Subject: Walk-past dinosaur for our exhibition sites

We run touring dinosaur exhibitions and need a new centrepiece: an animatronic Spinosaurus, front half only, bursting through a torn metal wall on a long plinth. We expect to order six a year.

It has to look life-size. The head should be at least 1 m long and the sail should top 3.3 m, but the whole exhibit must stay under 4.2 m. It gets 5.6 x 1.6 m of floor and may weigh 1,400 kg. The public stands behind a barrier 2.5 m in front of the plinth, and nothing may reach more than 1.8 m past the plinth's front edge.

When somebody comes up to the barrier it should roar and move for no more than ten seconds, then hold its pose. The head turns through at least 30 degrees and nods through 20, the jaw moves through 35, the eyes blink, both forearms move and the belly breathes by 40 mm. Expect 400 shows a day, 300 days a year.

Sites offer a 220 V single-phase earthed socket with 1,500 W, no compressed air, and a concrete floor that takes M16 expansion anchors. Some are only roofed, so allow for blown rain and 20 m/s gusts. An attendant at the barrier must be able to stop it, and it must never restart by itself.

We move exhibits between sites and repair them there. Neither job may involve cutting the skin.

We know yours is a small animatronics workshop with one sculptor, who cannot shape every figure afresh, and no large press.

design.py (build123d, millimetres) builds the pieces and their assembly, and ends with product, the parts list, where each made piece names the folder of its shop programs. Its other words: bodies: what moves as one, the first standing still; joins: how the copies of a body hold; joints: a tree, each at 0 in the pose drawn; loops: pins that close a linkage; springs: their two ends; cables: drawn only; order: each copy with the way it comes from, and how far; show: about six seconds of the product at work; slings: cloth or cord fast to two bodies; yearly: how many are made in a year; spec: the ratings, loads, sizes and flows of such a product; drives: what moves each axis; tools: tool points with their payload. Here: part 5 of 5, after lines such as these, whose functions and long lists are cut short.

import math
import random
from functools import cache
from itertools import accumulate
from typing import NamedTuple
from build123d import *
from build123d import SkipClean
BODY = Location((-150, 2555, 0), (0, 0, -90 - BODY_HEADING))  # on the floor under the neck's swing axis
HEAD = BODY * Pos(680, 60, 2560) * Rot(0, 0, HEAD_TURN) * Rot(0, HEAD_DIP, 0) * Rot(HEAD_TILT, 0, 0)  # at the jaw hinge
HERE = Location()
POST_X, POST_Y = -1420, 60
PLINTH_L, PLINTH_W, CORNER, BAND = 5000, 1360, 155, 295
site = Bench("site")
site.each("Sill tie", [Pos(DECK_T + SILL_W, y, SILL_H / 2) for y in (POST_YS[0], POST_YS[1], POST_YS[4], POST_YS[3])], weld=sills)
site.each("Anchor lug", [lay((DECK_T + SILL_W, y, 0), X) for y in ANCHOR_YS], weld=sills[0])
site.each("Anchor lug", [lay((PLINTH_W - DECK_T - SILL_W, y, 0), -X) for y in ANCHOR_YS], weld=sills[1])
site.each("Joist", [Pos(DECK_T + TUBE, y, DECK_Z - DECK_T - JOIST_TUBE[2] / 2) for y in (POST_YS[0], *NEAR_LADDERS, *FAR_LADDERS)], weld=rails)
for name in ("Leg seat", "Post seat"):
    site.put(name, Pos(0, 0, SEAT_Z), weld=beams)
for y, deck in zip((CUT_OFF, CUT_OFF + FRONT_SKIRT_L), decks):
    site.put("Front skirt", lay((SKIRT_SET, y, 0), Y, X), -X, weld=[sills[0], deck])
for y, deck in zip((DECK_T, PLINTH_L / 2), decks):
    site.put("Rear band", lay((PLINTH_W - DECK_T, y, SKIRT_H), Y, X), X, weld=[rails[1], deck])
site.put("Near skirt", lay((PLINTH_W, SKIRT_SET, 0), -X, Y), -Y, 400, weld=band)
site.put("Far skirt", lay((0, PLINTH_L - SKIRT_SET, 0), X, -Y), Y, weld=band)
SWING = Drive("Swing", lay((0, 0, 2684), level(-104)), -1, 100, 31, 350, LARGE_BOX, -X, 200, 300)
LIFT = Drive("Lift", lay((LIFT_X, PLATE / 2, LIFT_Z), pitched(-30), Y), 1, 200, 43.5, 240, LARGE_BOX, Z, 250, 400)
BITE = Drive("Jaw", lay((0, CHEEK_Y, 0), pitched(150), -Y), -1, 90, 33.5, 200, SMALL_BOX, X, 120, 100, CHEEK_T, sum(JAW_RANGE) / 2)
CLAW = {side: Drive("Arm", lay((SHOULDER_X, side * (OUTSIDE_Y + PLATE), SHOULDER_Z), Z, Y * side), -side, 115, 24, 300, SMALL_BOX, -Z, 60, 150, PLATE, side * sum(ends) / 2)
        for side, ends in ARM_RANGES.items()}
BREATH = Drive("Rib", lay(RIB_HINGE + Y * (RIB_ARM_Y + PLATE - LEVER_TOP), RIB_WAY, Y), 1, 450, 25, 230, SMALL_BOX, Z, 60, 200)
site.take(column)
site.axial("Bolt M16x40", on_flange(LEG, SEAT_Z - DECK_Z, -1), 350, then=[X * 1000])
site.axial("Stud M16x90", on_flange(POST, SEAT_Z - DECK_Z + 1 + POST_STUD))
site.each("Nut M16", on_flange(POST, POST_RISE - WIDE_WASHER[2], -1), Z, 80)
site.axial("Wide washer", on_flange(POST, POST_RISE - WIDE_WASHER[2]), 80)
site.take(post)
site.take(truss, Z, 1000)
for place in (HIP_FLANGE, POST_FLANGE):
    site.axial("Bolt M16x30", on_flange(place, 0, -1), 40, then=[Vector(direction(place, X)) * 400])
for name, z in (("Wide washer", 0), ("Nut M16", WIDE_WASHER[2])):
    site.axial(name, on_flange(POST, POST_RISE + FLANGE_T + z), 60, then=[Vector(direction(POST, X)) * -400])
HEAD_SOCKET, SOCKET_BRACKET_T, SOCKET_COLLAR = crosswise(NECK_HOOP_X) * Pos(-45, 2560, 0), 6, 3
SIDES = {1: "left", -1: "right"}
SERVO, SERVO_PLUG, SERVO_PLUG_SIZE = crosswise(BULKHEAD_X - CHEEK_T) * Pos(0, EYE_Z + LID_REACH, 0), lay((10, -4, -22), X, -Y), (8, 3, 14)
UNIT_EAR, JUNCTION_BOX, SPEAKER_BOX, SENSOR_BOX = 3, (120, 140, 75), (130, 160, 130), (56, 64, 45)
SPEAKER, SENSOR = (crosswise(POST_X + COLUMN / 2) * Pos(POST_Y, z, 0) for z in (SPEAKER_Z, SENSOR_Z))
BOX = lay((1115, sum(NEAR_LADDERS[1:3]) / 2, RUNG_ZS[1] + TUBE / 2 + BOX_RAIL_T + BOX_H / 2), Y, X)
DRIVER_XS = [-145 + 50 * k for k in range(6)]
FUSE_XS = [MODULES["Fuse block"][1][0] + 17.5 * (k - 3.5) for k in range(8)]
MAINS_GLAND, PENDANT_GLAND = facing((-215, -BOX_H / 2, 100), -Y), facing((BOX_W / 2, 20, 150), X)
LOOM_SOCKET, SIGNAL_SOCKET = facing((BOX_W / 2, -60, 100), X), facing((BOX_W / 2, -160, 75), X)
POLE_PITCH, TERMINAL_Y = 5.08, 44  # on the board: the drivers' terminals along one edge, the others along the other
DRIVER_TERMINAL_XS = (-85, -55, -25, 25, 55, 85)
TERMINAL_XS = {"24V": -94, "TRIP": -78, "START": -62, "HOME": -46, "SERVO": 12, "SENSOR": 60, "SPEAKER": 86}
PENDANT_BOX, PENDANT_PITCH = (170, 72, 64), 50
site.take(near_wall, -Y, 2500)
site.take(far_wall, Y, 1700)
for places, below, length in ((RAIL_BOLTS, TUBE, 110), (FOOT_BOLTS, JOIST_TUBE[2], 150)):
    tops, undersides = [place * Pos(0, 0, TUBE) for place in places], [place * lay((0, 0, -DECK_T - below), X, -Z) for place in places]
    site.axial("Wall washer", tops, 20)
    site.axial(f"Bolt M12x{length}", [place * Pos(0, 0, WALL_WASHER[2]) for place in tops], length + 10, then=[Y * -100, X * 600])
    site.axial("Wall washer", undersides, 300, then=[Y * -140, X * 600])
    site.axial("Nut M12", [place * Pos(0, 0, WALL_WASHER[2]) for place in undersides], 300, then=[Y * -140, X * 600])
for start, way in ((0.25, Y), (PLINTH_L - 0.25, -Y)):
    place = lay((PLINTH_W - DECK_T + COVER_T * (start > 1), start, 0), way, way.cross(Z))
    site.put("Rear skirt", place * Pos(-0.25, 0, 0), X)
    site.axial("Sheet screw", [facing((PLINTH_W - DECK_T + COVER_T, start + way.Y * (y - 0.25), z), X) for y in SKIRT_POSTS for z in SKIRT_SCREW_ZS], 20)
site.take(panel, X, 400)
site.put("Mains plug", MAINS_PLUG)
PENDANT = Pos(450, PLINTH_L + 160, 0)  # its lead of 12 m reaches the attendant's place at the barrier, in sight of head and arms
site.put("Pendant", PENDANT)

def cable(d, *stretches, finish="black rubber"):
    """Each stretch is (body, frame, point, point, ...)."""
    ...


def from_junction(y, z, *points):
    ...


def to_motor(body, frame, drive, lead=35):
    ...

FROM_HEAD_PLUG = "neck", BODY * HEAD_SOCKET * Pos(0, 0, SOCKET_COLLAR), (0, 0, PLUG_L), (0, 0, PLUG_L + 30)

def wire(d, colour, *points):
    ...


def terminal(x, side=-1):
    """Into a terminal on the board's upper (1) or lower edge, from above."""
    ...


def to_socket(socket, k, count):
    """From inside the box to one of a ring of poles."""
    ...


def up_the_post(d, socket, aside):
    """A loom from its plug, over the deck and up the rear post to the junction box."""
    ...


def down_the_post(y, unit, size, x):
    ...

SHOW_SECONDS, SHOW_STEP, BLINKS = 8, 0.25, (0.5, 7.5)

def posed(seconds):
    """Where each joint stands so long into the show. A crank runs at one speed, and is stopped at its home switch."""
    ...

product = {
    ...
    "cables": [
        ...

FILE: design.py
        *(wire(4, "black", (160, 115, z), (146, 138, z), (x + 22, 141, z), (x + 6, 125, z)) for k, x in enumerate(DRIVER_XS) for z in [24 + 5 * k]),
        *(wire(8, "brown", (x, 25, 95), (x + 16, -18 - 6 * (6 - k), 100), ((x + 215) / 2, -42 - 8 * (6 - k), 102), *to_socket(LOOM_SOCKET, k, 7)) for k, x in enumerate(DRIVER_XS, 1)),
        *(wire(4, "grey", (x, 25, 70), ((x + pole) / 2, 6, 68), *terminal(pole, 1)) for x, pole in zip(DRIVER_XS, DRIVER_TERMINAL_XS)),
        wire(2.5, "red", (FUSE_XS[6], 182, 60), (65, 150, 112), (40, 60, 122), (-70, -80, 118), *terminal(TERMINAL_XS["24V"])),
        wire(2.5, "black", (140, 35, 55), (125, -20, 65), (-60, -100, 78), (-86, -128, 72), *terminal(TERMINAL_XS["24V"] + POLE_PITCH)),
        *(wire(4, "grey", *terminal(TERMINAL_XS[name] + POLE_PITCH)[::-1], (TERMINAL_XS[name] + 28, -150 - 5 * k, 92), *to_socket(SIGNAL_SOCKET, k, 4))
          for k, name in enumerate(("HOME", "SERVO", "SENSOR", "SPEAKER"))),
        wire(2.5, "red", (137.5, -200, 30), (175, -190, 32), (212, -120, 45), (212, 230, 55), (180, 280, 60), (110, 284, 55), (FUSE_XS[7], 262, 50)),
        wire(2.5, "red", (FUSE_XS[7], 182, 60), (100, 165, 80), (155, 182, 110), (170, 196, 138)),
        wire(2.5, "red", (174, 204, 138), (184, 198, 120), (200, 160, 122), (200, 50, 148), (220, 23, 150)),
        wire(4, "grey", (220, 20, 153), (170, 35, 150), (-40, 135, 130), (-74, 160, 100), (-76, 179, 80)),  # from the key reset to the coil and the holding contact
        *(wire(4, "grey", (220, 17, 150), (170, 0, 145), (x + 30, -100, 125), *terminal(x)) for x in (TERMINAL_XS["TRIP"], TERMINAL_XS["START"])),
        wire(2.5, "black", (-68, 179, 80), (-55, 160, 100), (110, 150, 105), (160, 135, 75), (168, 115, 58)),
        wire(2.5, "red", (FUSE_XS[7], 182, 54), (80, 150, 112), (50, 60, 128), (-100, -120, 128), (-116, -170, 148)),
        wire(2.5, "black", (-60, -165, 45), (-75, -160, 90), (-124, -170, 148)),
        cable(10, ("frame", BOX * PENDANT_GLAND, (0, 0, -30), (0, 0, 30), (0, 0, 110)),
              ("frame", HERE, (1330, 2020, 1480), (1400, 2200, 1000), (1420, 2600, 250), (1440, 3000, 6), (1440, 3400, 6), (1440, 4900, 6), (1200, PLINTH_L + 160, 6)),
              ("frame", PENDANT, (PENDANT_BOX[0] / 2 + 100, 0, 28), (PENDANT_BOX[0] / 2, 0, 30))),
        up_the_post(23, LOOM_SOCKET, 0),
        up_the_post(13, SIGNAL_SOCKET, 22),
        down_the_post(-20, SPEAKER, SPEAKER_BOX, POST_X + 25),
        down_the_post(-40, SENSOR, SENSOR_BOX, POST_X + 35),
        cable(9, from_junction(-20, 60, (-860, -45, 2380), (-800, -70, 2560)), to_motor("frame", BODY, SWING)),
        cable(7, from_junction(10, 60, (-780, -10, 2290), (-680, -20, 2410)), to_motor("frame", BODY, BREATH)),
        *(cable(7, from_junction(side * 55, 55, (-780, side * 85, 2190), (-460, side * 88, 2150), (-345, side * 92, 2122)), to_motor("frame", BODY, CLAW[side])) for side in SIDES),
        cable(9, from_junction(-40, 60, (-780, -70, 2260), (-450, -50, 2310), (-140, -50, 2330)),
              ("yoke", BODY, (30, -70, 2270), (150, -130, 2340), (235, -150, 2450), (255, -122, 2520), (264, -78, 2526)), to_motor("yoke", BODY, LIFT)),
        cable(10, from_junction(30, 62, (-780, 30, 2400), (-450, 10, 2510), (-140, -55, 2550)), ("yoke", BODY, (40, -100, 2590)), ("neck", BODY, (240, -115, 2575)),
              ("neck", BODY * HEAD_SOCKET, (0, 0, -60), (0, 0, -16))),
        cable(8, FROM_HEAD_PLUG, ("neck", HEAD, (-198, 36, -10), (-176, 8, 46), (-120, -22, 62), (-40, -25, 110), (130, -10, 165), (200, 10, 165), (228, 48, 162), (241, 88, 160),
                                   (272, 108, 164), (292, 114, 190), (288, 114, 212)), to_motor("neck", HEAD, BITE, 24)),
        cable(4, FROM_HEAD_PLUG, ("neck", HEAD, (-202, 30, -10), (-180, 0, 46), (-122, -36, 62), (-40, -45, 110), (90, -30, 170)), ("neck", HEAD * SERVO * SERVO_PLUG, (0, 0, 45), (0, 0, SERVO_PLUG_SIZE[2])))],
    "order": site.steps,
    "show": [{"move": posed(k * SHOW_STEP), "seconds": SHOW_STEP, "steady": True} for k in range(1, round(SHOW_SECONDS / SHOW_STEP) + 1)],
    "spec": {"grams": 1050000, "volts": 220, "watts": 1500},
}
